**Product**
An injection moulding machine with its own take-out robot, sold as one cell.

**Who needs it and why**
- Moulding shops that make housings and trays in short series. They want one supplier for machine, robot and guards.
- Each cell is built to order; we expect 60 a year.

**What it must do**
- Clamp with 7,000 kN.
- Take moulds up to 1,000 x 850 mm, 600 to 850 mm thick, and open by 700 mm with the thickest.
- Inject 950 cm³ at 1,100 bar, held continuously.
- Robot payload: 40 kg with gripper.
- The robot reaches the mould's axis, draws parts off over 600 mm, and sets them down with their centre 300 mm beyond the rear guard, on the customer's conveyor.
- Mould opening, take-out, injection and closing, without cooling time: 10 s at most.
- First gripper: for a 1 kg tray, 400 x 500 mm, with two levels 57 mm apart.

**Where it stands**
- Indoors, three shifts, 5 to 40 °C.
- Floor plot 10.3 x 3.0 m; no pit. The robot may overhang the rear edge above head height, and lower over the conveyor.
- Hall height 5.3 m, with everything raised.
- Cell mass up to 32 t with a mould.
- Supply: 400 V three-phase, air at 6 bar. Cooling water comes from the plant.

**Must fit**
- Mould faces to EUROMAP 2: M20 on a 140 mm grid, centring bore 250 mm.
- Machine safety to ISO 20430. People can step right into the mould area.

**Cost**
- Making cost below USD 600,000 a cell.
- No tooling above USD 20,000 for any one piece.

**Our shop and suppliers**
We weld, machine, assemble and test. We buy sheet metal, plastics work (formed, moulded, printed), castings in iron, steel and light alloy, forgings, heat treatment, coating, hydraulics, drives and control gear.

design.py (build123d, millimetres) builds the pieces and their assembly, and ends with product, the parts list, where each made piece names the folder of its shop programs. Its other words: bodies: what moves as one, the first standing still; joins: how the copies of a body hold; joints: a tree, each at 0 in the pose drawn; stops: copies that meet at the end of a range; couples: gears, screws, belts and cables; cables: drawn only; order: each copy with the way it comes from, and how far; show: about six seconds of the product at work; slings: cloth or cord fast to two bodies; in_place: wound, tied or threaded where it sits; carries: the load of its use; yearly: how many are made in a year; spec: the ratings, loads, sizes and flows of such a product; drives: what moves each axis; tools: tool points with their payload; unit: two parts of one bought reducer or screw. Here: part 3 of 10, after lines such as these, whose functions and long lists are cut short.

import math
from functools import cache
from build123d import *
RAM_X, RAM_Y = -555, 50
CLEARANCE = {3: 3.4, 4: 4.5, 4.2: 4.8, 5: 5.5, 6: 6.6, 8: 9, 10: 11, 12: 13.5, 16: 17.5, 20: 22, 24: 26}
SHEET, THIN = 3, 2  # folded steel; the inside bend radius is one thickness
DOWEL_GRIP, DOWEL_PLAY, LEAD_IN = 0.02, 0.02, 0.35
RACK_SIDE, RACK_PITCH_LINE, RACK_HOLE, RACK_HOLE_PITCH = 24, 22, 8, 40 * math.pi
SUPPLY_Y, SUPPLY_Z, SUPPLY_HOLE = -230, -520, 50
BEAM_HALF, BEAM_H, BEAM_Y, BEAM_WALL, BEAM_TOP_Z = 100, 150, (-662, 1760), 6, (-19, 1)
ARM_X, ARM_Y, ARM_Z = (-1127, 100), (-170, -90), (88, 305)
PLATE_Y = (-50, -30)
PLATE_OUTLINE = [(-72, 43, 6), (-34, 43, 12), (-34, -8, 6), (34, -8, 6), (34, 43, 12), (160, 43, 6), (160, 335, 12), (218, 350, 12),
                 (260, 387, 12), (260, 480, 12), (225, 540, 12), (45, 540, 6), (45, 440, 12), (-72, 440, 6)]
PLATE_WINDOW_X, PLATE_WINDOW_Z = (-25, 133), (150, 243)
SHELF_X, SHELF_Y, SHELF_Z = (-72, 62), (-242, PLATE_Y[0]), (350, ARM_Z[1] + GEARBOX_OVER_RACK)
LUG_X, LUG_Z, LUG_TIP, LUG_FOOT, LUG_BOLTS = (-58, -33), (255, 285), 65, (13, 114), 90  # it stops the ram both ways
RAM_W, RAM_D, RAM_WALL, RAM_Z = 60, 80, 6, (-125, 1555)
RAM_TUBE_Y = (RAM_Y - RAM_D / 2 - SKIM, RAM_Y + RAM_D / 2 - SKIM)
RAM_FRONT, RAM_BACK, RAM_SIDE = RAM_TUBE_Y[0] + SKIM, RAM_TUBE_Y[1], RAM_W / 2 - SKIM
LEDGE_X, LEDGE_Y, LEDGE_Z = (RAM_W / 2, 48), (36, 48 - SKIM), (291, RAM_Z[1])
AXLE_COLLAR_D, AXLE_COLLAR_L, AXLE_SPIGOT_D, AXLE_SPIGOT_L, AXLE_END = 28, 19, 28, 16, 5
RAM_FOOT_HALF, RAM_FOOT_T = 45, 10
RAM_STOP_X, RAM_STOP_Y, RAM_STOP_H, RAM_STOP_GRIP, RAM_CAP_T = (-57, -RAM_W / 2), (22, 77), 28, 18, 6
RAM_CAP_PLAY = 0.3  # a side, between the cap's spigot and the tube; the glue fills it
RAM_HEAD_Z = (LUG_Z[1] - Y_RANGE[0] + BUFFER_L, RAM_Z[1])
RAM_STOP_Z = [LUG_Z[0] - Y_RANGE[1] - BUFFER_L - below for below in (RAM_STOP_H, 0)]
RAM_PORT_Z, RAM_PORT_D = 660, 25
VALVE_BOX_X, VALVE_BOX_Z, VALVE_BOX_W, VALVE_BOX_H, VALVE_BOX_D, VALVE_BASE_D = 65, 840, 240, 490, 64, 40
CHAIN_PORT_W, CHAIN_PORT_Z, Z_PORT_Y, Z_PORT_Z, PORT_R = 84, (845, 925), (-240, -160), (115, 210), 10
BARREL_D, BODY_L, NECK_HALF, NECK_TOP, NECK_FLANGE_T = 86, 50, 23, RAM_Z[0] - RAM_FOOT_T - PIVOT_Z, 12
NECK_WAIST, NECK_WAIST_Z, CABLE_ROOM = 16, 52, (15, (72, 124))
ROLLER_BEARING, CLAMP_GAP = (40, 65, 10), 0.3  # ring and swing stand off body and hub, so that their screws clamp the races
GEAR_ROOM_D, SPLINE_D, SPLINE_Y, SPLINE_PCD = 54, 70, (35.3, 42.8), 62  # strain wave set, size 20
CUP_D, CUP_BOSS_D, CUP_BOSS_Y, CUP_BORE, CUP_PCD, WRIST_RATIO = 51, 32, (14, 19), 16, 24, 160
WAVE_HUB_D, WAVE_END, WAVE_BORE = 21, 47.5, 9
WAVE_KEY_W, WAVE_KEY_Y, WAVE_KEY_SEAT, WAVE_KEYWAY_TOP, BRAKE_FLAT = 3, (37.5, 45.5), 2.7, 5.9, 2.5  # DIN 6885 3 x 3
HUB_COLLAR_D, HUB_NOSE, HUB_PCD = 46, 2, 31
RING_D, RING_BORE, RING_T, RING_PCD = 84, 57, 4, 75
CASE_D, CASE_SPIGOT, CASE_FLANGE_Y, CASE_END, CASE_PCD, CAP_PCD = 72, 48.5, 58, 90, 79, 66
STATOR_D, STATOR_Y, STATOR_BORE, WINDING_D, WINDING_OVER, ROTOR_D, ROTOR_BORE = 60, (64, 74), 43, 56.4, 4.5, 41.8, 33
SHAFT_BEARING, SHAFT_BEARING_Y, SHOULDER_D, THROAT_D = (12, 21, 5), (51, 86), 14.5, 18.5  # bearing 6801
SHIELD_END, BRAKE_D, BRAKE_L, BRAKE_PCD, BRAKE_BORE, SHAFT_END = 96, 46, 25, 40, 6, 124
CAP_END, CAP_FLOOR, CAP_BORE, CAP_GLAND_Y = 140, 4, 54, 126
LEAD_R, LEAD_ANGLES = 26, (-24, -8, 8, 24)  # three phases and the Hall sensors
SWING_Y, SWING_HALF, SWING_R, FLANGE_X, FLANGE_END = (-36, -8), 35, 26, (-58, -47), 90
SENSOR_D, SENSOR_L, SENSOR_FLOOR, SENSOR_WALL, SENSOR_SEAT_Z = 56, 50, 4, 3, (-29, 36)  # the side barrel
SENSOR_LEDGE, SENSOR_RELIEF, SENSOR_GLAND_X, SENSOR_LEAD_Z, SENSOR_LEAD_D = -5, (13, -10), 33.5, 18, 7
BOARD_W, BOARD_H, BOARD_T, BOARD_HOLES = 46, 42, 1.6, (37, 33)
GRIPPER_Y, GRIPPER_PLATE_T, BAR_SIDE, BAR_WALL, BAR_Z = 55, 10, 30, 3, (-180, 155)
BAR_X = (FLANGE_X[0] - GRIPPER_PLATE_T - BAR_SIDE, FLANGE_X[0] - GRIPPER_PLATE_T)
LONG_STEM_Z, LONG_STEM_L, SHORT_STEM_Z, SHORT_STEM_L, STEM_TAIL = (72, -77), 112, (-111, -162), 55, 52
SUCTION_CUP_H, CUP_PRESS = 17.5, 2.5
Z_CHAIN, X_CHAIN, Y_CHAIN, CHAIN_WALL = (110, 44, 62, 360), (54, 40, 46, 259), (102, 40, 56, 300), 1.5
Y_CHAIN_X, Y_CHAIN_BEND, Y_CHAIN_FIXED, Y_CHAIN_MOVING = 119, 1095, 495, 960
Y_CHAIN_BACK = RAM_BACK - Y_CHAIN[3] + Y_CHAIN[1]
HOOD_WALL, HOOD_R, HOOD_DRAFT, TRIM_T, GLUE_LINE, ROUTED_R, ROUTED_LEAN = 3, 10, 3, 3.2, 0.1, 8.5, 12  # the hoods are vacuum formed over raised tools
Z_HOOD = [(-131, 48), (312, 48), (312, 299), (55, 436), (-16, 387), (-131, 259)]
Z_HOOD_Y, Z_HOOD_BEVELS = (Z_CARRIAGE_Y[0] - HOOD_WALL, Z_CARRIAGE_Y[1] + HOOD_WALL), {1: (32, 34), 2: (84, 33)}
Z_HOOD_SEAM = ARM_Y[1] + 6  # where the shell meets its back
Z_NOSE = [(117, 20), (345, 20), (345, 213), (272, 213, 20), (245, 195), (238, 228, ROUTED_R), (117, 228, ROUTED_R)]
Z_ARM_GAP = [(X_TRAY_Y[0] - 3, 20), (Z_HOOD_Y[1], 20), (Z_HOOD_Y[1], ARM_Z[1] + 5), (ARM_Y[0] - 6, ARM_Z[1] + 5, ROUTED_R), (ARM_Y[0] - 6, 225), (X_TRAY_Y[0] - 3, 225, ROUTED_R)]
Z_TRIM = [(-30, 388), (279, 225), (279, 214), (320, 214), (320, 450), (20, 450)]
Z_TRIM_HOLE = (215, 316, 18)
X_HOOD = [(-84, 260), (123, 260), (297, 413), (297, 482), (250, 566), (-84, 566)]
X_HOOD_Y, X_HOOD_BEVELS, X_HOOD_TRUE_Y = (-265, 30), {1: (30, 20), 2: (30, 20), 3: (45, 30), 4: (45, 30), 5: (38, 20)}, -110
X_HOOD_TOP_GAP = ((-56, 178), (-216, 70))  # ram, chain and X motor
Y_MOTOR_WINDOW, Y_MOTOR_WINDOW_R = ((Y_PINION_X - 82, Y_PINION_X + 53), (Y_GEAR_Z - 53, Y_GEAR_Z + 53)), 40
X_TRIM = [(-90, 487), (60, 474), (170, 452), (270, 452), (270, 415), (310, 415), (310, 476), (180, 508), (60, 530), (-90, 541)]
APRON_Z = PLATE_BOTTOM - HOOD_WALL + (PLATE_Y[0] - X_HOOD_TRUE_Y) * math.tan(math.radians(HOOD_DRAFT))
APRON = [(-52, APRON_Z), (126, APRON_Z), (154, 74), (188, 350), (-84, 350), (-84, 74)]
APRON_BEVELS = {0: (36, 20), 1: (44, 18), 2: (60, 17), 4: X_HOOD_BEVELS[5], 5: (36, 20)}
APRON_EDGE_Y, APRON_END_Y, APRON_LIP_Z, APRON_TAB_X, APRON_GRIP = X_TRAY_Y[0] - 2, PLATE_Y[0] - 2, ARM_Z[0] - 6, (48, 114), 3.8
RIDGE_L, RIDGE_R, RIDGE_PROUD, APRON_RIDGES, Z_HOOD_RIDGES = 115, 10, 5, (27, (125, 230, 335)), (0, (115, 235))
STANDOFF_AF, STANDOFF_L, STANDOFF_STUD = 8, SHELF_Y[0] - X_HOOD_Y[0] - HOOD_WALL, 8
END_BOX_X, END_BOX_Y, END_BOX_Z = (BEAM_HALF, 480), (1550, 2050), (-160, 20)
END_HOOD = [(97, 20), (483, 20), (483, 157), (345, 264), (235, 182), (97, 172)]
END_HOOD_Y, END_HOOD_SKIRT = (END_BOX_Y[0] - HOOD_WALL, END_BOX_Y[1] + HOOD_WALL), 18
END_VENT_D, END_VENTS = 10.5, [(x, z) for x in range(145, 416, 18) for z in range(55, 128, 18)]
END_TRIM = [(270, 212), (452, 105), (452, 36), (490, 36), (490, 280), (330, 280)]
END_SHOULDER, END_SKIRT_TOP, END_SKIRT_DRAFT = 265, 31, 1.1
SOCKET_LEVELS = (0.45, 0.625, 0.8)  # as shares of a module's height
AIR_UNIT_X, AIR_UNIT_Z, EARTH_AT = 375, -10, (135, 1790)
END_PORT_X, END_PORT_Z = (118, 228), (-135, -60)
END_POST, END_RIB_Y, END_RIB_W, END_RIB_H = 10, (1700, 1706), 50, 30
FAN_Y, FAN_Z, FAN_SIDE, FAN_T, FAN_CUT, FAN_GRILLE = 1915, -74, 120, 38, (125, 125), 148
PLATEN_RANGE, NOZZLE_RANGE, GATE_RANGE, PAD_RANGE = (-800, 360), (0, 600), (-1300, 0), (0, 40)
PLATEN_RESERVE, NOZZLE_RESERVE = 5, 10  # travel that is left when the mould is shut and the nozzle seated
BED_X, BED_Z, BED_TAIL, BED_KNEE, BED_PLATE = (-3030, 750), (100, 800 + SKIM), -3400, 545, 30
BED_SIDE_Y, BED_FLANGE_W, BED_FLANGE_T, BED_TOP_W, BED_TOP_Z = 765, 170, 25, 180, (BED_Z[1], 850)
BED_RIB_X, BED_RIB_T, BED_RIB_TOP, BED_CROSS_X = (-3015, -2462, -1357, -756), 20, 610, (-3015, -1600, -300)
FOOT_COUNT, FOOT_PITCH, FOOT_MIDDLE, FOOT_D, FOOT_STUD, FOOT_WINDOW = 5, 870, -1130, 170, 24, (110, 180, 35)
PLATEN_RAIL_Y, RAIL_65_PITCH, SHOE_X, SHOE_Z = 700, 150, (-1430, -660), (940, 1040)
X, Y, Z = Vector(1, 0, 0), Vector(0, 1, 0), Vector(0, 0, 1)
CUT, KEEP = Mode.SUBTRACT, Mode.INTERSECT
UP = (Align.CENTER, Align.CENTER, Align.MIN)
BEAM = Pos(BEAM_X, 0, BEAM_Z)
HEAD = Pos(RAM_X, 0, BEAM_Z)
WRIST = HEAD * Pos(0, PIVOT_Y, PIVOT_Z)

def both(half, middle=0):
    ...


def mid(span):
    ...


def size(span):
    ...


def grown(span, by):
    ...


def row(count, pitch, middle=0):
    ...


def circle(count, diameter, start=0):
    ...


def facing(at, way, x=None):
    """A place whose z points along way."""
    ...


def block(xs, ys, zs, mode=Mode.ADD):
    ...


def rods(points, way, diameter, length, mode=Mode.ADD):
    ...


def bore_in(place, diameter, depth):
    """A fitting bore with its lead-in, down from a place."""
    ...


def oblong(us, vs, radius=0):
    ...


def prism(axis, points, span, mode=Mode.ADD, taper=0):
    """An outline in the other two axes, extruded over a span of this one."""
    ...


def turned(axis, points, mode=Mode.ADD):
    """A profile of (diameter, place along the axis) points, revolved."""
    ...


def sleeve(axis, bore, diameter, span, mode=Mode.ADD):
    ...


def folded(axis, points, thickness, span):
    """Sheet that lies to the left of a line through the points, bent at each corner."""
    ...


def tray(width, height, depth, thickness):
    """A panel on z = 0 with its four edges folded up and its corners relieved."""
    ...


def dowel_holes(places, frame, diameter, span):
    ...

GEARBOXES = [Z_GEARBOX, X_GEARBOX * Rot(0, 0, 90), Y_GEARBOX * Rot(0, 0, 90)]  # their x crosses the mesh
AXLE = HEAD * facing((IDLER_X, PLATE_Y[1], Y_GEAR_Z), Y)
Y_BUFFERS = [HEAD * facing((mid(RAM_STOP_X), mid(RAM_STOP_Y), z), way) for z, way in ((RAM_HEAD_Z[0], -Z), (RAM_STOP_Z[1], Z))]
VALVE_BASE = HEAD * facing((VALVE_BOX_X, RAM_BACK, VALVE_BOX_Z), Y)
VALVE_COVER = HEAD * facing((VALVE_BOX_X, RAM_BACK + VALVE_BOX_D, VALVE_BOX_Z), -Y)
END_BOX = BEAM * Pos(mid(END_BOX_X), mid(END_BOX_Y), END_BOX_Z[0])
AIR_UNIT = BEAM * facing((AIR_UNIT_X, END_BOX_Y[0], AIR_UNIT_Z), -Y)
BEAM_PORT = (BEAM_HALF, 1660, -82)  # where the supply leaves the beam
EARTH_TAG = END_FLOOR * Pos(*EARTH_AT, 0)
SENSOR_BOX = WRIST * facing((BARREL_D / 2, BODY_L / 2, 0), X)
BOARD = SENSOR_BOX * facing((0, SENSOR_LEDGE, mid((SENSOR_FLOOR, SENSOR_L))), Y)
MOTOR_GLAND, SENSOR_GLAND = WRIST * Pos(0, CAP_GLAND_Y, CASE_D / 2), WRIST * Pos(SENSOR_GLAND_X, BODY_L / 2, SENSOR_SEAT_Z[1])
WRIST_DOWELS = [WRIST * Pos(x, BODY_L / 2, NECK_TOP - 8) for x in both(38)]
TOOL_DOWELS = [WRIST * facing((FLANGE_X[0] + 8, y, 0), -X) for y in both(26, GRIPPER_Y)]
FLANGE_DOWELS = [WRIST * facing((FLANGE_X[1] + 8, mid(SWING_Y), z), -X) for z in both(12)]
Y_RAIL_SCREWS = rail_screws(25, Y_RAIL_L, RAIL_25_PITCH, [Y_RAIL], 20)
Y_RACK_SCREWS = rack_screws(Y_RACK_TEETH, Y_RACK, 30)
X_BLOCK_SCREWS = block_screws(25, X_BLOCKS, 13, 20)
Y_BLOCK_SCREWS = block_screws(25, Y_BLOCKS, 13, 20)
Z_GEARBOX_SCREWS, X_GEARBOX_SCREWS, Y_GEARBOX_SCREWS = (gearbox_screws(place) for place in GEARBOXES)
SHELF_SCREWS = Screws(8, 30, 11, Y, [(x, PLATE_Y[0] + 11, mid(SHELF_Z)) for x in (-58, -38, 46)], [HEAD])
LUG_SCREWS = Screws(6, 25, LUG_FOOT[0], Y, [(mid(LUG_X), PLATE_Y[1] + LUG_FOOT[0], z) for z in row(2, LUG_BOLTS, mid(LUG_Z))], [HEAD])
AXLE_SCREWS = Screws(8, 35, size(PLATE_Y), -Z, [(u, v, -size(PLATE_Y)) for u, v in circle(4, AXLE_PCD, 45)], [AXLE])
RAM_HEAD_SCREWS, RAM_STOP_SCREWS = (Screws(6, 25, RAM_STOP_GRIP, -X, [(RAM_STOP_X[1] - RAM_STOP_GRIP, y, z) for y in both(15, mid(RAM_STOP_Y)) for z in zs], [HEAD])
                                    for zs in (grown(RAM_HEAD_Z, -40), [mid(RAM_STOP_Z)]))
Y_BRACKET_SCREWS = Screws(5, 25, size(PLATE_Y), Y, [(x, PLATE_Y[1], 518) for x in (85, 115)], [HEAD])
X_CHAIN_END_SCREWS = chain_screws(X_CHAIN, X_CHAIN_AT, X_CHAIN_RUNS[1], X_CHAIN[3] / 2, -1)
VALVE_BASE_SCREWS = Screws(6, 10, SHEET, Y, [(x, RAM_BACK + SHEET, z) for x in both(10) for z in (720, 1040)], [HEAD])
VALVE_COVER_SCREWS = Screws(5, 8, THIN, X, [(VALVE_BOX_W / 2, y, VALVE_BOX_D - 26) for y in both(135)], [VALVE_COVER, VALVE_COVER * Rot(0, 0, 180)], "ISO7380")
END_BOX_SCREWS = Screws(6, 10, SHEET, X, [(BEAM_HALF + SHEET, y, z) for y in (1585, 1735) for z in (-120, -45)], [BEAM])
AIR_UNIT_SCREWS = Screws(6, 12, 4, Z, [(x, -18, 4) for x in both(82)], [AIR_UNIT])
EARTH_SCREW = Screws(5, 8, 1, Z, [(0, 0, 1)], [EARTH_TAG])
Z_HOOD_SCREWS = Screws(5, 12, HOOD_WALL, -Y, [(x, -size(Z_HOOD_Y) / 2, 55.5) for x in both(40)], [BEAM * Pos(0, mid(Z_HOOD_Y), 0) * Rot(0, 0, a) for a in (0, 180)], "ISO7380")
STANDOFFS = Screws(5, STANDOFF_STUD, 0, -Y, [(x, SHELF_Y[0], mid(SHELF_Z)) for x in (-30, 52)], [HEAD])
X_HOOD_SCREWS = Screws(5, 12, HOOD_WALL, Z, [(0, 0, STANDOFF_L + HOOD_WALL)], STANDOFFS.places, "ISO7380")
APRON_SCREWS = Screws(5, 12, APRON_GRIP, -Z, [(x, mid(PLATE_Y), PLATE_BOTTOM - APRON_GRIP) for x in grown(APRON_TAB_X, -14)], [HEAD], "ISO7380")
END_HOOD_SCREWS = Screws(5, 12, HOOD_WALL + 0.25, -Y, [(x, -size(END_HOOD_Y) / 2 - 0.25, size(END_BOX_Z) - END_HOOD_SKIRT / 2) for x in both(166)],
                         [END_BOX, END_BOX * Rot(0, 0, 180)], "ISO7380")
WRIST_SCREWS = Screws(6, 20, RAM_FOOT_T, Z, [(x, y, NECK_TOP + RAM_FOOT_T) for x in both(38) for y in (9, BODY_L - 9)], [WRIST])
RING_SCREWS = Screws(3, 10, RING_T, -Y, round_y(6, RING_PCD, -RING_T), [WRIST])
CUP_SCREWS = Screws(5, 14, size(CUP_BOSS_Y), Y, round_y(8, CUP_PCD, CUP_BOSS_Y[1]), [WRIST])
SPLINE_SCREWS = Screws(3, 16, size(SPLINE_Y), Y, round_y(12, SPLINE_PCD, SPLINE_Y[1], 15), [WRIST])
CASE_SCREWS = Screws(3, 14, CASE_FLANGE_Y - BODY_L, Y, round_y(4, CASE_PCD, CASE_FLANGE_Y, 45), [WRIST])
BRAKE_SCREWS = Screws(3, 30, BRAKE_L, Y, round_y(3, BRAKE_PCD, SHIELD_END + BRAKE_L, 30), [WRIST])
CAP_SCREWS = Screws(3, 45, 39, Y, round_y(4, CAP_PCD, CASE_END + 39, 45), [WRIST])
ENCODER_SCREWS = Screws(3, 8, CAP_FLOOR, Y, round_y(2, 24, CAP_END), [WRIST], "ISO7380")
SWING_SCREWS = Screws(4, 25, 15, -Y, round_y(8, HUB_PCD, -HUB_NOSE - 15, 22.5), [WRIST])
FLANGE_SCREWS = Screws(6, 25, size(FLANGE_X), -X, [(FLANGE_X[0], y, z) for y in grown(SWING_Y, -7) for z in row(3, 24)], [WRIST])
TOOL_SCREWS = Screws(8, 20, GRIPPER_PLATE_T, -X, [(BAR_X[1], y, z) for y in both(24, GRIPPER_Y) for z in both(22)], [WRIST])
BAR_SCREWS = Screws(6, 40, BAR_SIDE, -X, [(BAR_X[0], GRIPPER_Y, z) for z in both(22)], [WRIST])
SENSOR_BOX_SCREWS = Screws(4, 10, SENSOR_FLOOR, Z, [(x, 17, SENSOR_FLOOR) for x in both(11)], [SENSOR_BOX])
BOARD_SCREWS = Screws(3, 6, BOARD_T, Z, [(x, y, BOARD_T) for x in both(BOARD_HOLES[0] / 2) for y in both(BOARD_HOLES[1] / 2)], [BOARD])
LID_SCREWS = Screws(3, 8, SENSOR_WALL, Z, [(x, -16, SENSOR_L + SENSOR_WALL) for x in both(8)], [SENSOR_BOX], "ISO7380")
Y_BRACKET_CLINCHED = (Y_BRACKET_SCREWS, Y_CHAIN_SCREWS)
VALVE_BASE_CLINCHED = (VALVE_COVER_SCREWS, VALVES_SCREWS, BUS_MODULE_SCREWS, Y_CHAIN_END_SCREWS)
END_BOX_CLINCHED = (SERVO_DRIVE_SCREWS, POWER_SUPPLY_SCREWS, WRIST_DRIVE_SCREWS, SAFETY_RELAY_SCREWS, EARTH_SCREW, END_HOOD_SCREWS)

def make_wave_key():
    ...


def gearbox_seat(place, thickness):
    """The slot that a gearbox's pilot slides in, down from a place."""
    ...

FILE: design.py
# ---------------------------------------------------------------- X carriage

def make_x_carriage():
    with BuildPart() as carriage:
        prism("Y", PLATE_OUTLINE, PLATE_Y)
        prism("Y", oblong(PLATE_WINDOW_X, PLATE_WINDOW_Z, 15), PLATE_Y, CUT)
        gearbox_seat(HEAD.inverse() * GEARBOXES[2], size(PLATE_Y))
        bore_in(HEAD.inverse() * AXLE, AXLE_SPIGOT_D, size(PLATE_Y))
        for screws in (X_BLOCK_SCREWS, Y_BLOCK_SCREWS, SHELF_SCREWS):
            screws.clear(HEAD, size(PLATE_Y) - screws.grip)
        for screws in (AXLE_SCREWS, Y_BRACKET_SCREWS):
            screws.clear(HEAD)
        for screws in (Y_GEARBOX_SCREWS, LUG_SCREWS):
            screws.tap(HEAD, size(PLATE_Y))
        APRON_SCREWS.tap(HEAD)
    return carriage.part


def make_shelf():
    with BuildPart() as shelf:
        prism("Z", oblong(SHELF_X, SHELF_Y, 3), SHELF_Z)
        gearbox_seat(HEAD.inverse() * GEARBOXES[1], size(SHELF_Z))
        X_GEARBOX_SCREWS.tap(HEAD, size(SHELF_Z))
        for screws in (SHELF_SCREWS, STANDOFFS, X_CHAIN_END_SCREWS):
            screws.tap(HEAD)
    return shelf.part


def make_lug():
    sole, instep, (heel, toe), (under, over) = PLATE_Y[1], PLATE_Y[1] + LUG_FOOT[0], both(LUG_FOOT[1] / 2, mid(LUG_Z)), LUG_Z
    with BuildPart() as lug:
        prism("X", [(sole, heel), (instep, heel, 3), (instep, under, 15), (LUG_TIP, under, 3), (LUG_TIP, over, 3), (instep, over, 15), (instep, toe, 3), (sole, toe)], LUG_X)
        LUG_SCREWS.clear(HEAD)
    return lug.part


def make_y_bracket():
    web, right = 60, Y_CHAIN_X + Y_CHAIN[0] / 2
    with BuildPart() as bracket:
        folded("Z", [(128, PLATE_Y[0]), (web, PLATE_Y[0]), (web, Y_CHAIN_BACK), (right, Y_CHAIN_BACK)], SHEET, (Y_CHAIN_FIXED, Y_CHAIN_FIXED + 45))
        for screws in Y_BRACKET_CLINCHED:
            screws.clinch(HEAD)
    return bracket.part


# ---------------------------------------------------------------- ram

def make_ram_tube():
    with BuildPart() as tube:
        prism("Z", oblong(both(RAM_W / 2), RAM_TUBE_Y, 2 * RAM_WALL), RAM_Z)
        prism("Z", oblong(both(RAM_W / 2 - RAM_WALL), grown(RAM_TUBE_Y, -RAM_WALL), RAM_WALL), RAM_Z, CUT)
        block(both(RAM_W / 2), (RAM_TUBE_Y[0], RAM_FRONT), RAM_Z, CUT)  # the rail's seat
        block((RAM_SIDE, RAM_W / 2), (RAM_FRONT, LEDGE_Y[0]), RAM_Z, CUT)  # the rack's
        rods([(0, RAM_BACK, RAM_PORT_Z)], -Y, RAM_PORT_D, RAM_WALL, CUT)
        for screws in (Y_RAIL_SCREWS, RAM_HEAD_SCREWS, RAM_STOP_SCREWS, VALVE_BASE_SCREWS):
            screws.tap(HEAD)
    return tube.part


def make_rack_ledge():
    with BuildPart() as ledge:
        block(LEDGE_X, LEDGE_Y, LEDGE_Z)
        Y_RACK_SCREWS.tap(HEAD)
    return ledge.part


def make_ram_foot():
    with BuildPart() as foot:
        prism("Z", oblong(both(RAM_FOOT_HALF), (RAM_FRONT, RAM_BACK + 4), 6), (RAM_Z[0] - RAM_FOOT_T, RAM_Z[0]))
        rods([(0, RAM_Y, RAM_Z[0])], -Z, RAM_PORT_D, RAM_FOOT_T, CUT)
        WRIST_SCREWS.clear(HEAD)
        dowel_holes(WRIST_DOWELS, HEAD, 6 + DOWEL_PLAY, (8, 18))
    return foot.part


def make_ram_head():
    with BuildPart() as head:
        block(RAM_STOP_X, RAM_STOP_Y, RAM_HEAD_Z)
        RAM_HEAD_SCREWS.clear(HEAD, size(RAM_STOP_X) - RAM_STOP_GRIP)
        dowel_holes(Y_BUFFERS[:1], HEAD, 6, (-18, 0))
    return head.part


def make_ram_cap():
    with BuildPart() as cap:
        prism("Z", oblong((RAM_STOP_X[0], LEDGE_X[1]), (RAM_FRONT, RAM_BACK), 8), (RAM_Z[1], RAM_Z[1] + RAM_CAP_T))
        prism("Z", oblong(both(RAM_W / 2 - RAM_WALL - RAM_CAP_PLAY), grown(RAM_TUBE_Y, -RAM_WALL - RAM_CAP_PLAY), RAM_WALL), (RAM_Z[1] - 20, RAM_Z[1]))
        prism("Z", oblong(both(RAM_W / 2 - RAM_WALL - 3), grown(RAM_TUBE_Y, -RAM_WALL - 3), 3), (RAM_Z[1] - 20, RAM_Z[1]), CUT)
    return cap.part


def make_ram_stop():
    with BuildPart() as stop:
        block(RAM_STOP_X, RAM_STOP_Y, RAM_STOP_Z)
        RAM_STOP_SCREWS.clear(HEAD, size(RAM_STOP_X) - RAM_STOP_GRIP)
        dowel_holes(Y_BUFFERS[1:], HEAD, 6, (-18, 0))
    return stop.part


def make_valve_base():
    with BuildPart() as base:
        tray(VALVE_BOX_W - 2 * THIN, VALVE_BOX_H - 2 * THIN - 2, VALVE_BASE_D, SHEET)
        rods([(-VALVE_BOX_X, VALVE_BOX_Z - RAM_PORT_Z, 0)], Z, RAM_PORT_D + 10, SHEET, CUT)
        prism("Z", oblong(both(CHAIN_PORT_W / 2, Y_CHAIN_X - VALVE_BOX_X), [VALVE_BOX_Z - z for z in CHAIN_PORT_Z[::-1]], PORT_R), (0, SHEET), CUT)
        VALVE_BASE_SCREWS.clear(VALVE_BASE)
        for screws in VALVE_BASE_CLINCHED:
            screws.clinch(VALVE_BASE)
    return base.part


def make_valve_cover():
    with BuildPart() as cover:
        tray(VALVE_BOX_W, VALVE_BOX_H, VALVE_BOX_D - 4, THIN)
        VALVE_COVER_SCREWS.clear(VALVE_COVER)
    return cover.part


def make_valve_trim():
    top = VALVE_BOX_H / 2
    with BuildPart() as trim:
        prism("X", [(top - 55, 0), (top - 55, -TRIM_T), (top + 20, -TRIM_T, 6), (top + 20, 12, 6), (top, 34), (top, 0)], both(VALVE_BOX_W / 2))
        prism("X", [(top + 3, 1), (top + 16, 1), (top + 16, 11), (top + 3, 25)], both(VALVE_BOX_W / 2), CUT)
    return trim.part


@cache
def make_module(width, depth, height):
    """A cased unit with a screw lug at each end and its plugs toward -y."""
    with BuildPart() as module:
        prism("Z", oblong(both(width / 2), both(depth / 2), 2), (0, height))
        block(both(9), both(depth / 2 + 16), (0, SHEET))
        rods([(0, y, 0) for y in both(depth / 2 + 8)], Z, CLEARANCE[5], SHEET, CUT)
        for z in SOCKET_LEVELS:
            block(both(width / 3), (-depth / 2, 6 - depth / 2), both(height / 14, z * height), CUT)  # keyed sockets
    return module.part


def make_chain(chain, runs, inner_foot=False):
    """An energy chain: its bend round the origin, its runs toward +x, the first below."""
    width, height, pitch, diameter = chain
    outer, inner = diameter / 2, diameter / 2 - height

    def band(wall):
        big, small = outer - wall, inner + wall
        with BuildSketch(Plane.XZ) as sketch:
            with BuildLine():
                for run, side in zip(runs, (-1, 1)):
                    Polyline((0, side * big), (run, side * big), (run, side * small), (0, side * small))
                for radius in (big, small):
                    ThreePointArc((0, radius), (-radius, 0), (0, -radius))
            make_face()
        return sketch.sketch

    middle = mid((inner, outer))
    count = round(math.pi * middle / pitch)
    links = [Pos((i + 0.5) * pitch, 0, side * middle) for run, side in zip(runs, (-1, 1)) for i in range(int((run - 40) / pitch))]
    links += [Rot(0, -180 * (i + 0.5) / count, 0) * Pos(0, 0, middle) for i in range(count)]
    with BuildPart() as energy_chain:
        extrude(band(0), amount=width / 2, both=True)
        extrude(band(CHAIN_WALL), amount=width / 2 - CHAIN_WALL, both=True, mode=CUT)
        with Locations(*links):
            Box(0.66 * pitch, width - 16, height + 8, mode=CUT)  # between the crossbars
            with Locations(facing((0, 0, 0), Y)):
                Cylinder(height / 7, width, mode=CUT)  # pivots
        for run, side, floor in zip(runs, (-1, 1), (inner if inner_foot else outer, outer)):
            block((run - 36, run), both(width / 2 - CHAIN_WALL), both(CHAIN_WALL, side * (inner + outer - floor)), CUT)
            rods([(run - 25, y, side * floor - CHAIN_WALL) for y in both(width / 4)], Z, CLEARANCE[5], 2 * CHAIN_WALL, CUT)
    return energy_chain.part


# ---------------------------------------------------------------- wrist and gripper

def make_wrist_body():
    radius, flange = BARREL_D / 2, NECK_TOP - NECK_FLANGE_T
    (_, seat, width), (under, shoulder) = ROLLER_BEARING, SENSOR_SEAT_Z
    neck = [(NECK_WAIST, NECK_WAIST_Z, 12), (NECK_HALF, CABLE_ROOM[1][0], 12), (NECK_HALF, flange - 6, 12), (RAM_FOOT_HALF, flange), (RAM_FOOT_HALF, NECK_TOP)]
    with BuildPart() as body:
        prism("Y", [(-radius, -radius, radius - 0.5), (-under, -radius, 20), (radius, under), (radius, shoulder), (NECK_WAIST, shoulder, 8.5), *neck, *flipped(neck, -1),
                    (-NECK_WAIST, radius - 2, 9), (-radius, radius / 2 + 3, 36)], (0, BODY_L))
        rods([(0, 0, 0)], Y, GEAR_ROOM_D, BODY_L, CUT)
        bore_in(facing((0, 0, 0), -Y), seat, width)
        bore_in(facing((0, BODY_L, 0), Y), SPLINE_D, BODY_L - SPLINE_Y[0])
        prism("Y", oblong(both(CABLE_ROOM[0]), CABLE_ROOM[1], 10), (8, BODY_L), CUT)
        dowel_holes([SENSOR_GLAND], WRIST, 12, (-14, 0))
        dowel_holes([SENSOR_GLAND], WRIST, SENSOR_LEAD_D, (SENSOR_LEAD_Z - shoulder - 6, 0))
        rods([(radius, BODY_L / 2, SENSOR_LEAD_Z)], -X, SENSOR_LEAD_D - 0.5, radius - SENSOR_GLAND_X, CUT)
        rods([(0, BODY_L / 2, NECK_TOP)], -Z, RAM_PORT_D, 24, CUT)
        for screws in (RING_SCREWS, SPLINE_SCREWS, CASE_SCREWS, SENSOR_BOX_SCREWS):
            screws.tap(WRIST)
        WRIST_SCREWS.tap(WRIST, 22)
        dowel_holes(WRIST_DOWELS, WRIST, 6 - DOWEL_GRIP, (-14, 8))
    return body.part


def make_bearing_ring():
    race = ROLLER_BEARING[1]
    with BuildPart() as ring:
        turned("Y", [(RING_BORE, 1 - RING_T), (RING_BORE + 2, -RING_T), (RING_D - 2, -RING_T), (RING_D, 1 - RING_T), (RING_D, -CLAMP_GAP), (race + 1, -CLAMP_GAP), (race, 0), (RING_BORE, 0)])
        RING_SCREWS.clear(WRIST)
    return ring.part


def make_output_hub():
    journal, _, width = ROLLER_BEARING
    with BuildPart() as hub:
        turned("Y", [(0, -HUB_NOSE), (journal - 1, -HUB_NOSE), (journal, 0.5 - HUB_NOSE), (journal, width), (HUB_COLLAR_D, width), (HUB_COLLAR_D, CUP_BOSS_Y[0]),
                     (CUP_BORE - 0.02, CUP_BOSS_Y[0]), (CUP_BORE - 0.02, CUP_BOSS_Y[0] + 2.5), (CUP_BORE - 1, CUP_BOSS_Y[0] + 3), (0, CUP_BOSS_Y[0] + 3)])
        SWING_SCREWS.tap(WRIST, CUP_BOSS_Y[0] + HUB_NOSE)
        CUP_SCREWS.tap(WRIST, CUP_BOSS_Y[0] + HUB_NOSE)
    return hub.part


def make_circular_spline():
    with BuildPart() as spline:
        sleeve("Y", CUP_D + 0.4, SPLINE_D - 0.02, SPLINE_Y)
        SPLINE_SCREWS.clear(WRIST)
    return spline.part


def make_flexspline():
    start = CUP_BOSS_Y[0]
    with BuildPart() as cup:
        turned("Y", [(CUP_BORE, start), (CUP_BOSS_D, start), (CUP_BOSS_D, start + 1), (CUP_D, start + 1), (CUP_D, SPLINE_Y[1]), (CUP_D - 1.2, SPLINE_Y[1]),
                     (CUP_D - 1.2, start + 1.6), (CUP_BOSS_D, start + 1.6), (CUP_BOSS_D, CUP_BOSS_Y[1]), (CUP_BORE, CUP_BOSS_Y[1])])
        CUP_SCREWS.clear(WRIST)
    return cup.part


def make_wave_generator():
    with BuildPart() as wave:
        sleeve("Y", WAVE_BORE, CUP_D - 1.4, SPLINE_Y)
        sleeve("Y", WAVE_BORE, WAVE_HUB_D, (SPLINE_Y[1], WAVE_END))
        block(both(WAVE_KEY_W / 2), (SPLINE_Y[0], WAVE_END), (0, WAVE_KEYWAY_TOP), CUT)
    return wave.part


def make_motor_case():
    seat, spigot = SHAFT_BEARING[1], SPLINE_D - 0.03
    with BuildPart() as case:
        turned("Y", [(THROAT_D, CASE_SPIGOT), (spigot - 1, CASE_SPIGOT), (spigot, CASE_SPIGOT + 0.5), (spigot, BODY_L), (BARREL_D, BODY_L), (BARREL_D, CASE_FLANGE_Y), (CASE_D, CASE_FLANGE_Y),
                     (CASE_D, CASE_END), (STATOR_D + 1, CASE_END), (STATOR_D + 0.05, CASE_END - 0.5), (STATOR_D + 0.05, STATOR_Y[0]), (WINDING_D + 1.6, STATOR_Y[0]),
                     (WINDING_D + 1.6, CASE_FLANGE_Y - 1), (seat + 1, CASE_FLANGE_Y - 1), (seat, CASE_FLANGE_Y - 1.5), (seat, SHAFT_BEARING_Y[0]), (THROAT_D, SHAFT_BEARING_Y[0])])
        CASE_SCREWS.clear(WRIST)
        CAP_SCREWS.tap(WRIST)
    return case.part


def make_stator():
    with BuildPart() as stator:
        sleeve("Y", STATOR_BORE, STATOR_D, STATOR_Y)
        sleeve("Y", STATOR_BORE + 1, WINDING_D, grown(STATOR_Y, WINDING_OVER))
    return stator.part


def make_magnet_rotor():
    with BuildPart() as rotor:
        sleeve("Y", ROTOR_BORE, ROTOR_D, grown(STATOR_Y, 1))
    return rotor.part


def make_rotor_shaft():
    journal, _, width = SHAFT_BEARING
    front, rear, drum = SHAFT_BEARING_Y[0] + width, SHAFT_BEARING_Y[1], grown(STATOR_Y, 1)
    nose, journal, tail, seat = WAVE_BORE - 0.03, journal + 0.01, BRAKE_BORE - 0.03, ROTOR_BORE - 0.03
    with BuildPart() as shaft:
        turned("Y", [(0, SPLINE_Y[0]), (nose - 1, SPLINE_Y[0]), (nose, SPLINE_Y[0] + 0.5), (nose, WAVE_END), (journal - 1, WAVE_END), (journal, WAVE_END + 0.5), (journal, front),
                     (SHOULDER_D, front), (SHOULDER_D, drum[0] - 2), (ROTOR_BORE + 3, drum[0] - 2), (ROTOR_BORE + 3, drum[0]), (seat, drum[0]), (seat, drum[1] - 0.5), (seat - 1, drum[1]),
                     (SHOULDER_D, drum[1]), (SHOULDER_D, rear), (journal, rear), (journal, SHIELD_END - 0.5), (journal - 1, SHIELD_END), (tail, SHIELD_END), (tail, SHAFT_END - 0.5),
                     (tail - 1, SHAFT_END), (0, SHAFT_END)])
        add(make_wave_key(), mode=CUT)
        block(both(tail), (SHIELD_END + 1, SHAFT_END), (BRAKE_FLAT - 0.03, tail), CUT)
    return shaft.part


LEAD_HOLES = [Vector(0, SHAFT_BEARING_Y[1], LEAD_R).rotate(Axis.Y, angle) for angle in LEAD_ANGLES]
LEAD_BUSH = (3.2, 5, SHIELD_END - SHAFT_BEARING_Y[1])


def make_end_shield():
    start, (_, seat, width), spigot = SHAFT_BEARING_Y[1], SHAFT_BEARING, STATOR_D + 0.02
    with BuildPart() as shield:
        turned("Y", [(seat + 1, start), (spigot - 1, start), (spigot, start + 0.5), (spigot, CASE_END), (CASE_D, CASE_END), (CASE_D, SHIELD_END), (THROAT_D, SHIELD_END),
                     (THROAT_D, start + width), (seat, start + width), (seat, start + 0.5)])
        rods(LEAD_HOLES, Y, LEAD_BUSH[1] + 0.1, SHIELD_END - start, CUT)
        CAP_SCREWS.clear(WRIST)
        BRAKE_SCREWS.tap(WRIST, SHIELD_END - start)
    return shield.part


def make_brake_body():
    with BuildPart() as brake:
        turned("Y", [(34.5, SHIELD_END), (BRAKE_D, SHIELD_END), (BRAKE_D, SHIELD_END + BRAKE_L), (12, SHIELD_END + BRAKE_L), (12, SHIELD_END + 4.2), (34.5, SHIELD_END + 4.2)])
        BRAKE_SCREWS.clear(WRIST)
    return brake.part


def make_brake_disc():
    with BuildPart() as disc:
        sleeve("Y", BRAKE_BORE, 33.5, (SHIELD_END + 0.1, SHIELD_END + 4.1))
        sleeve("Y", BRAKE_BORE, 10.5, (SHIELD_END + 0.1, SHIELD_END + 8))
        block(both(2), (SHIELD_END + 1, SHIELD_END + 8), (BRAKE_FLAT, BRAKE_BORE / 2 + 1))  # the flat of its bore
    return disc.part


def make_encoder_magnet():
    with BuildPart() as magnet:
        Cylinder(3, 3, align=UP)
    return magnet.part


def make_encoder():
    floor = CAP_END - CAP_FLOOR
    with BuildPart() as encoder:
        prism("Y", oblong(both(16), both(8), 3), (SHAFT_END + 4, floor))
        ENCODER_SCREWS.tap(WRIST, 6)
    return encoder.part


def make_end_cap():
    with BuildPart() as cap:
        turned("Y", [(CAP_BORE, SHIELD_END), (CASE_D, SHIELD_END), (CASE_D, CAP_END - 1), (CASE_D - 2, CAP_END), (0, CAP_END), (0, CAP_END - CAP_FLOOR), (CAP_BORE, CAP_END - CAP_FLOOR)])
        CAP_SCREWS.clear(WRIST)
        CAP_SCREWS.cut(WRIST, 8, CASE_END + CAP_SCREWS.grip - CAP_END, 0)
        ENCODER_SCREWS.clear(WRIST)
        rods([(0, CAP_GLAND_Y, CASE_D / 2)], -Z, 16, 12, CUT)
    return cap.part

def make_swing():
    journal = ROLLER_BEARING[0]
    with BuildPart() as swing:
        half = [(FLANGE_X[1], SWING_HALF, 0), (-SWING_R + 4, SWING_HALF, 10), (-SWING_R / 3, SWING_R, 10), (SWING_R, SWING_R, SWING_R - 0.5)]
        prism("Y", [(x, way * z, r) for way in (-1, 1) for x, z, r in half[::-way]], SWING_Y)
        rods([(0, SWING_Y[1], 0)], Y, HUB_COLLAR_D + 2, -SWING_Y[1])
        bore_in(facing((0, 0, 0), Y), journal + 0.03, HUB_NOSE + CLAMP_GAP)
        SWING_SCREWS.clear(WRIST, -SWING_Y[0] - HUB_NOSE - SWING_SCREWS.grip)
        FLANGE_SCREWS.tap(WRIST)
        dowel_holes(FLANGE_DOWELS, WRIST, 6 - DOWEL_GRIP, (-4, 8))
    return swing.part


def make_tool_flange():
    with BuildPart() as flange:
        prism("X", oblong((SWING_Y[0], FLANGE_END), both(SWING_HALF), 3), FLANGE_X)
        FLANGE_SCREWS.clear(WRIST)
        dowel_holes(FLANGE_DOWELS, WRIST, 6 + DOWEL_PLAY, (8, 19))
        TOOL_SCREWS.tap(WRIST)
        BAR_SCREWS.cut(WRIST, 7, BAR_SCREWS.length, BAR_SCREWS.length + 4)  # room for their tips
        dowel_holes(TOOL_DOWELS, WRIST, 6 - DOWEL_GRIP, (-3, 8))
    return flange.part


def make_sensor_box():
    with BuildPart() as box:  # the barrel's base, with two ledges for the board
        rods([(0, 0, 0)], Z, SENSOR_D - 2 * SENSOR_WALL - 0.2, SENSOR_L)
        block(both(SENSOR_D), (SENSOR_LEDGE, SENSOR_D), (SENSOR_FLOOR, SENSOR_L), CUT)
        prism("Z", oblong(both(SENSOR_RELIEF[0]), (SENSOR_RELIEF[1], SENSOR_D), 6.5), (SENSOR_FLOOR, SENSOR_L), CUT)
        rods([(0, SENSOR_LEAD_Z, 0)], Z, SENSOR_LEAD_D, SENSOR_FLOOR, CUT)
        SENSOR_BOX_SCREWS.clear(SENSOR_BOX)
        for screws in (LID_SCREWS, BOARD_SCREWS):
            screws.tap(SENSOR_BOX)
    return box.part


def make_sensor_board():
    with BuildPart() as board:
        block(both(BOARD_W / 2), both(BOARD_H / 2), (0, BOARD_T))
        BOARD_SCREWS.cut(BOARD, 3.2, 0, BOARD_T)
    return board.part


def make_sensor_lid():
    bore, end = SENSOR_D - 2 * SENSOR_WALL, SENSOR_L + SENSOR_WALL
    with BuildPart() as lid:
        turned("Z", [(bore, 0.2), (SENSOR_D, 0.2), (SENSOR_D, end - 2), (SENSOR_D - 4, end), (0, end), (0, SENSOR_L), (bore, SENSOR_L)])
        LID_SCREWS.clear(SENSOR_BOX)
    return lid.part


def make_gripper_plate():
    with BuildPart() as plate:
        prism("X", oblong(both(SWING_HALF, GRIPPER_Y), both(SWING_HALF), 6), (BAR_X[1], FLANGE_X[0]))
        TOOL_SCREWS.clear(WRIST)
        BAR_SCREWS.tap(WRIST)
        dowel_holes(TOOL_DOWELS, WRIST, 6 + DOWEL_PLAY, (8, 18))
    return plate.part


def make_gripper_bar():
    with BuildPart() as bar:
        block(BAR_X, both(BAR_SIDE / 2, GRIPPER_Y), BAR_Z)
        block(grown(BAR_X, -BAR_WALL), both(BAR_SIDE / 2 - BAR_WALL, GRIPPER_Y), BAR_Z, CUT)
        rods([(BAR_X[0], GRIPPER_Y, z) for z in LONG_STEM_Z + SHORT_STEM_Z], X, 12.5, BAR_SIDE, CUT)
        BAR_SCREWS.clear(WRIST)
    return bar.part


@cache
def make_stem(length):
    with BuildPart() as stem:
        turned("Z", [(0, -STEM_TAIL), (8, -STEM_TAIL), (8, -40), (12, -40), (12, 6), (15, 6), (15, length / 2), (7, length / 2), (7, length - 12), (11, length - 12), (11, length), (0, length)])
        prism("Z", circle(6, 21), (0, 6))
        rods([(0, 0, -STEM_TAIL)], Z, 3, STEM_TAIL + length, CUT)
        rods([(0, 0, length)], -Z, 5, 7, CUT)
    return stem.part


@cache
def make_stem_nut():
    with BuildPart() as nut:
        prism("Z", circle(6, 20.8), (0, 6))
        rods([(0, 0, 0)], Z, 12, 6, CUT)
    return nut.part


@cache
def make_cup():
    with BuildPart() as cup:
        turned("Z", [(2.5, -5), (5, -5), (5, 0), (10, 0), (10, 5), (13, 6), (13, 11), (25, SUCTION_CUP_H - 0.5), (24, SUCTION_CUP_H), (10, 13), (2.5, 13)])
    return cup.part


# ---------------------------------------------------------------- hoods and end housing

def faceted(points, span, bevels, grow, level, draft=HOOD_DRAFT):
    """A convex outline drawn along y, with bevels at its front and rear edges, rounded all over and grown by so much.
    Its walls have their true size in the plane level, and draw in toward that plane's normal."""
    faces, pull = [(Y * y, Y * side) for y, side in zip(span, SIDES)], level.z_dir
    for i, (a, b) in enumerate(zip(points, [*points[1:], points[0]])):
        start, out = Vector(a[0], 0, a[1]), Vector(b[1] - a[1], 0, a[0] - b[0]).normalized()
        faces.append((start, out))
        if i in bevels:
            width, depth = bevels[i]
            faces += [(start + Y * (y - side * depth), (out * depth + Y * (side * width)).normalized()) for y, side in zip(span, SIDES)]
    with BuildPart() as body:
        block(both(1000), grown(span, 100), both(1000))
        for at, normal in faces:
            if abs(normal.dot(pull)) < 1e-6:
                at, normal = at + pull * (level.origin - at).dot(pull), (normal + pull * math.tan(math.radians(draft))).normalized()
            split(bisect_by=Plane(at - normal * HOOD_R, z_dir=normal), keep=Keep.BOTTOM)
        offset(amount=HOOD_R + grow)
    return body.part


def sunk(points, by=40):
    """The outline with its first edge, the open underside, moved down."""
    return [(u, v - by) for u, v in points[:2]] + points[2:]


def ridges(y, places, grow):
    """Level beads that swell out of the front face at y."""
    (x, heights), bow = places, RIDGE_L ** 2 / (8 * RIDGE_PROUD)
    half = math.degrees(math.asin((RIDGE_L / 2 + 1) / bow))
    for z in heights:
        axis = Axis((x, y - RIDGE_PROUD + RIDGE_R + bow, z), Z)
        with BuildSketch(Plane.YZ.offset(x), mode=Mode.PRIVATE) as bead:
            with Locations((y - RIDGE_PROUD + RIDGE_R, z)):
                Circle(RIDGE_R + grow)
        revolve(bead.sketch.rotate(axis, -half), axis, 2 * half)


@cache
def z_hood_body(grow):
    with BuildPart() as body:
        add(faceted(sunk(Z_HOOD), (Z_HOOD_Y[0], Z_HOOD_SEAM + 150), Z_HOOD_BEVELS, grow, Plane(Y * Z_HOOD_SEAM, z_dir=-Y)))
        ridges(Z_HOOD_Y[0], Z_HOOD_RIDGES, grow)
    return body.part


def z_back_body(grow):
    return faceted(sunk(Z_HOOD), (Z_HOOD_SEAM - 150, Z_HOOD_Y[1]), Z_HOOD_BEVELS, grow, Plane(Y * Z_HOOD_SEAM, z_dir=Y))


def routed(axis, points, span, lean=0, about=(0, 0)):
    """What the router takes out of a hood. If that is held by a corner, the cut leans about a point (x, z) of its wall."""
    with BuildPart(mode=Mode.PRIVATE) as cut:
        prism(axis, points, span)
    return cut.part.rotate(Axis((about[0], 0, about[1]), Y), lean)


def z_arm_gap():
    return routed("X", Z_ARM_GAP, (-200, -66))


def z_hood_shell(body, ys):
    with BuildPart() as shell:
        add(body(0))
        add(body(-HOOD_WALL), mode=CUT)
        block(both(500), ys, (Z_HOOD[0][1], 500), KEEP)
        prism("Y", Z_NOSE, both(500), CUT)
        Z_HOOD_SCREWS.clear(BEAM)
    return shell.part


def make_z_hood():
    with BuildPart() as hood:
        add(z_hood_shell(z_hood_body, (-500, Z_HOOD_SEAM)))
        add(z_arm_gap(), mode=CUT)
    return hood.part


def make_z_back():
    return z_hood_shell(z_back_body, (Z_HOOD_SEAM + 2 * GLUE_LINE, 0))


def make_z_trim():
    with BuildPart() as trim:
        add(z_hood_body(TRIM_T))
        add(z_hood_body(GLUE_LINE), mode=CUT)
        prism("Y", Z_TRIM, (Z_HOOD_Y[0] - 5, Z_HOOD_Y[0] + 50), KEEP)
        rods([(Z_TRIM_HOLE[0], Z_HOOD_Y[0] - 5, Z_TRIM_HOLE[1])], Y, Z_TRIM_HOLE[2], 55, CUT)
    return trim.part


@cache
def x_head_body(grow):
    return faceted(X_HOOD, (X_HOOD_Y[0], X_HOOD_Y[1] + 120), X_HOOD_BEVELS, grow, Plane(Y * X_HOOD_TRUE_Y, z_dir=-Y))


def x_hood_body(grow):
    with BuildPart() as body:
        add(x_head_body(grow))
        add(faceted(APRON, (X_HOOD_Y[0], X_HOOD_Y[1] + 120), APRON_BEVELS, grow, Plane(Y * X_HOOD_TRUE_Y, z_dir=-Y)))
        ridges(X_HOOD_Y[0], APRON_RIDGES, grow)
    return body.part


def x_hood_gaps():
    """Where the arm passes the head hood's left and right side, the carriage its floor, and ram, chain and motor its top."""
    far, rack, shelf, step = X_HOOD_Y[1] + 30, ARM_Z[1] + RACK_SIDE + 13, SHELF_Z[0] + 6, (ARM_Y[0] - 6, ARM_Z[1] - 15)
    foot = [(APRON_EDGE_Y, APRON_LIP_Z, ROUTED_R), (APRON_END_Y - 30, APRON_LIP_Z), (APRON_END_Y, APRON_LIP_Z - 20), (APRON_END_Y, 10), (far, 10)]
    floor = [(-110, APRON_END_Y), (APRON_TAB_X[0], APRON_END_Y, ROUTED_R), (APRON_TAB_X[0], PLATE_Y[1]), (190, PLATE_Y[1]), (190, far), (-110, far)]
    return [routed("X", [*foot, (far, shelf), (APRON_EDGE_Y, shelf, ROUTED_R)], (-200, APRON[0][0] + 12)),
            routed("X", [*foot, (far, rack), (step[0], rack, ROUTED_R), step, (APRON_EDGE_Y, step[1], ROUTED_R)], (APRON_TAB_X[1] + 6, 400), ROUTED_LEAN, APRON[2]),
            routed("Z", floor, (-100, APRON_Z + 30), ROUTED_LEAN, (APRON_TAB_X[0], APRON_Z)),
            routed("Z", oblong(*X_HOOD_TOP_GAP, 12), (X_HOOD[-1][1] - 40, 700), ROUTED_LEAN, (mid(X_HOOD_TOP_GAP[0]), X_HOOD[-1][1]))]


def y_motor_window():
    return routed("Y", oblong(*Y_MOTOR_WINDOW, Y_MOTOR_WINDOW_R), both(30, X_HOOD_Y[0]))


def make_x_hood():
    with BuildPart() as hood:  # head and apron are one shell
        add(x_hood_body(0))
        add(x_hood_body(-HOOD_WALL), mode=CUT)
        block(both(400), (-300, X_HOOD_Y[1]), (0, 600), KEEP)
        add(x_hood_gaps(), mode=CUT)
        add(y_motor_window(), mode=CUT)
        for screws in (X_HOOD_SCREWS, APRON_SCREWS):
            screws.clear(HEAD)
    return hood.part


def make_x_trim():
    with BuildPart() as trim:
        add(x_head_body(TRIM_T))
        add(x_head_body(GLUE_LINE), mode=CUT)
        prism("Y", X_TRIM, (X_HOOD_Y[0] - 5, X_HOOD_Y[0] + 45), KEEP)
        add(y_motor_window(), mode=CUT)
    return trim.part


@cache
def make_standoff():
    with BuildPart() as standoff:
        prism("Z", circle(6, STANDOFF_AF / math.cos(math.pi / 6)), (0, STANDOFF_L))
        rods([(0, 0, 0)], -Z, STANDOFFS.d, STANDOFF_STUD)
        rods([(0, 0, STANDOFF_L)], -Z, STANDOFFS.d, 12, CUT)
    return standoff.part


def make_end_box():
    width, depth = size(END_BOX_X), size(END_BOX_Y)
    x0, y0, z0 = mid(END_BOX_X), mid(END_BOX_Y), END_BOX_Z[0]
    with BuildPart() as box:
        tray(width, depth, size(END_BOX_Z), SHEET)
        prism("Y", oblong([x - x0 for x in END_PORT_X], [z - z0 for z in END_PORT_Z], PORT_R), both(SHEET, -depth / 2), CUT)
        rods([(-width / 2, BEAM_PORT[1] - y0, BEAM_PORT[2] - z0)], X, SUPPLY_HOLE, SHEET, CUT)
        prism("X", oblong(both(FAN_CUT[0] / 2, FAN_Y - y0), both(FAN_CUT[1] / 2, FAN_Z - z0)), both(SHEET, -width / 2), CUT)
        rods([(AIR_UNIT_X - x0, -depth / 2, AIR_UNIT_Z - z0 - 5)], Y, 18, SHEET, CUT)
        with Locations(*[(x, 85 - depth / 2, 0) for x in row(14, 20, 20)]):
            Box(6, 80, 2 * SHEET, mode=CUT)  # vents
        END_BOX_SCREWS.clear(END_BOX)
        for screws in (*END_BOX_CLINCHED, AIR_UNIT_SCREWS):
            screws.clinch(END_BOX)
    return box.part


@cache
def make_end_post():
    with BuildPart() as post:  # it shuts a corner of the end box
        block(both(END_POST / 2), both(END_POST / 2), (SHEET, size(END_BOX_Z) - 2 * SHEET))
    return post.part


def make_end_rib():
    (left, right), low, top = grown(END_BOX_X, -SHEET), END_BOX_Z[0] + SHEET, BEAM_TOP_Z[0]
    with BuildPart() as rib:
        prism("Y", [(left, low + 5), (left + 5, low), (right - 5, low), (right, low + 5), (right, low + END_RIB_H), (left + END_RIB_W, low + END_RIB_H, 25),
                    (left + END_RIB_W / 2, top), (left, top)], END_RIB_Y)
    return rib.part


def make_filter_fan():
    with BuildPart() as fan:
        snap_collar(FAN_CUT, SHEET)
        prism("Z", oblong(both(FAN_SIDE / 2), both(FAN_SIDE / 2), 6), (-FAN_T, 0))
        sleeve("Z", 50, FAN_SIDE - 6, (-FAN_T, 0), CUT)
        with PolarLocations(39, 7):
            with Locations(Pos(0, 0, -FAN_T / 2) * Rot(35, 0, 0)):
                Box(33, 22, 1.5)  # blades
        prism("Z", oblong(both(FAN_GRILLE / 2), both(FAN_GRILLE / 2), 5), (0, 6))
        for y in row(9, 13):
            block(both(FAN_SIDE / 2 - 3), both(4, y), (0, 6), CUT)
    return fan.part


def make_earth_tag():
    with BuildPart() as tag:
        prism("Z", [(-2.5, -9), (2.5, -9), (4.5, -2, 4), (4.5, 4.5, 4), (-4.5, 4.5, 4), (-4.5, -2, 4)], (0, EARTH_SCREW.grip))
        rods([(0, -8, 3)], -Y, 5, 12)
        EARTH_SCREW.clear(EARTH_TAG)
    return tag.part


@cache
def end_hood_body(grow):
    (left, right, eave, peak, knee, shoulder), rim = sunk(END_HOOD, 90), Plane.XY.offset(END_BOX_Z[1] - 2 * END_HOOD_SKIRT)
    inside = (knee[0] - 0.4 * (peak[0] - knee[0]), knee[1] - 0.4 * (peak[1] - knee[1]))  # the slope runs on under the shoulder
    with BuildPart() as body:
        add(faceted([(inside[0], left[1]), right, eave, peak, inside], END_HOOD_Y, {1: (30, 46), 2: (66, 48)}, grow, rim))
        add(faceted([left, (END_SHOULDER, left[1]), (END_SHOULDER, knee[1] + 2), shoulder], END_HOOD_Y, {}, grow, rim))
        add(faceted([left, right, (right[0], END_SKIRT_TOP), (left[0], END_SKIRT_TOP)], END_HOOD_Y, {}, grow, Plane.XY.offset(END_BOX_Z[1]), END_SKIRT_DRAFT))
    return body.part


def make_end_hood():
    with BuildPart() as hood:  # its skirt laps over the box
        add(end_hood_body(0))
        add(end_hood_body(-HOOD_WALL), mode=CUT)
        block((0, 600), grown(END_HOOD_Y, 10), (END_BOX_Z[1] - END_HOOD_SKIRT, 400), KEEP)
        END_HOOD_SCREWS.cut(BEAM, CLEARANCE[END_HOOD_SCREWS.d], -1, END_HOOD_SCREWS.grip)
        rods([(x, END_HOOD_Y[1], z) for x, z in END_VENTS], -Y, END_VENT_D, 14, CUT)
    return hood.part


def make_end_trim():
    with BuildPart() as trim:
        add(end_hood_body(TRIM_T))
        add(end_hood_body(GLUE_LINE), mode=CUT)
        prism("Y", END_TRIM, (END_HOOD_Y[0] - 5, END_HOOD_Y[0] + 56), KEEP)
    return trim.part


def make_air_unit():
    with BuildPart() as unit:  # shut-off valve, filter regulator with gauge, pressure switch
        block(both(92), (-26, 10), (0, 4))
        for x in row(3, 50):
            prism("Z", oblong(both(23, x), (-28, 22), 5), (4, 56))
        block(both(70), (-15, 8), (4, 44))
        rods([(0, -28, 32)], -Y, 36, 80)
        rods([(0, 22, 32)], Y, 30, 42)
        rods([(0, -3, 56)], Z, 40, 14)
        rods([(-73, -3, 30)], -X, 16, 18)
        AIR_UNIT_SCREWS.clear(AIR_UNIT)
    return unit.part


def make_air_knob():
    with BuildPart() as knob:
        rods([(-50, 22, 32)], Y, 36, 26)
    return knob.part


# ---------------------------------------------------------------- machine: where its repeated parts lie

SIDES = (-1, 1)


def outward(side, x, y, z):
    """A place on the operator's (-1) or far (1) side, its z pointing away from the machine and its y up."""
    return facing((x, side * y, z), Y * side, X * -side)


def inward(side, x, y, z):
    return facing((x, side * y, z), Y * -side, X * side)


class Case:
    """A closed box of two folded shells. The inner one opens toward way, and its legs stand at the ends of across."""

    def __init__(self, xs, ys, zs, way, across, wall):
        middle, sizes = Vector(mid(xs), mid(ys), mid(zs)), Vector(size(xs), size(ys), size(zs))
        self.across, self.along, self.depth = (abs(sizes.dot(v)) for v in (across, way.cross(across), way))
        self.wall = wall
        self.inner = facing(middle - way * (self.depth / 2), way, across)
        self.outer = facing(middle + way * (self.depth / 2), -way, way.cross(across))


FEET_X = row(FOOT_COUNT, FOOT_PITCH, FOOT_MIDDLE)
BED_SIDES = [Pos(0, y, 0) for y in both(BED_SIDE_Y)]
BED_TOPS = [Pos(0, y, 0) for y in both(PLATEN_RAIL_Y)]
BED_FEET = [side * Pos(x, 0, 0) for side in BED_SIDES for x in FEET_X]
FOOT_NUTS = [foot * Pos(0, 0, BED_Z[0]) for foot in BED_FEET]
BED_WALL = BED_SIDE_Y + BED_PLATE / 2
BED_RIBS = [outward(side, x, BED_WALL, 0) for side in SIDES for x in BED_RIB_X]
BED_CROSSES = [Pos(x, 0, 0) for x in BED_CROSS_X]
PLATEN_RAIL_X = (SHOE_X[0] + PLATEN_RANGE[0], SHOE_X[1] + PLATEN_RANGE[1] + PLATEN_RESERVE)
PLATEN_RAILS = [top * Pos(mid(PLATEN_RAIL_X), 0, BED_TOP_Z[1]) for top in BED_TOPS]
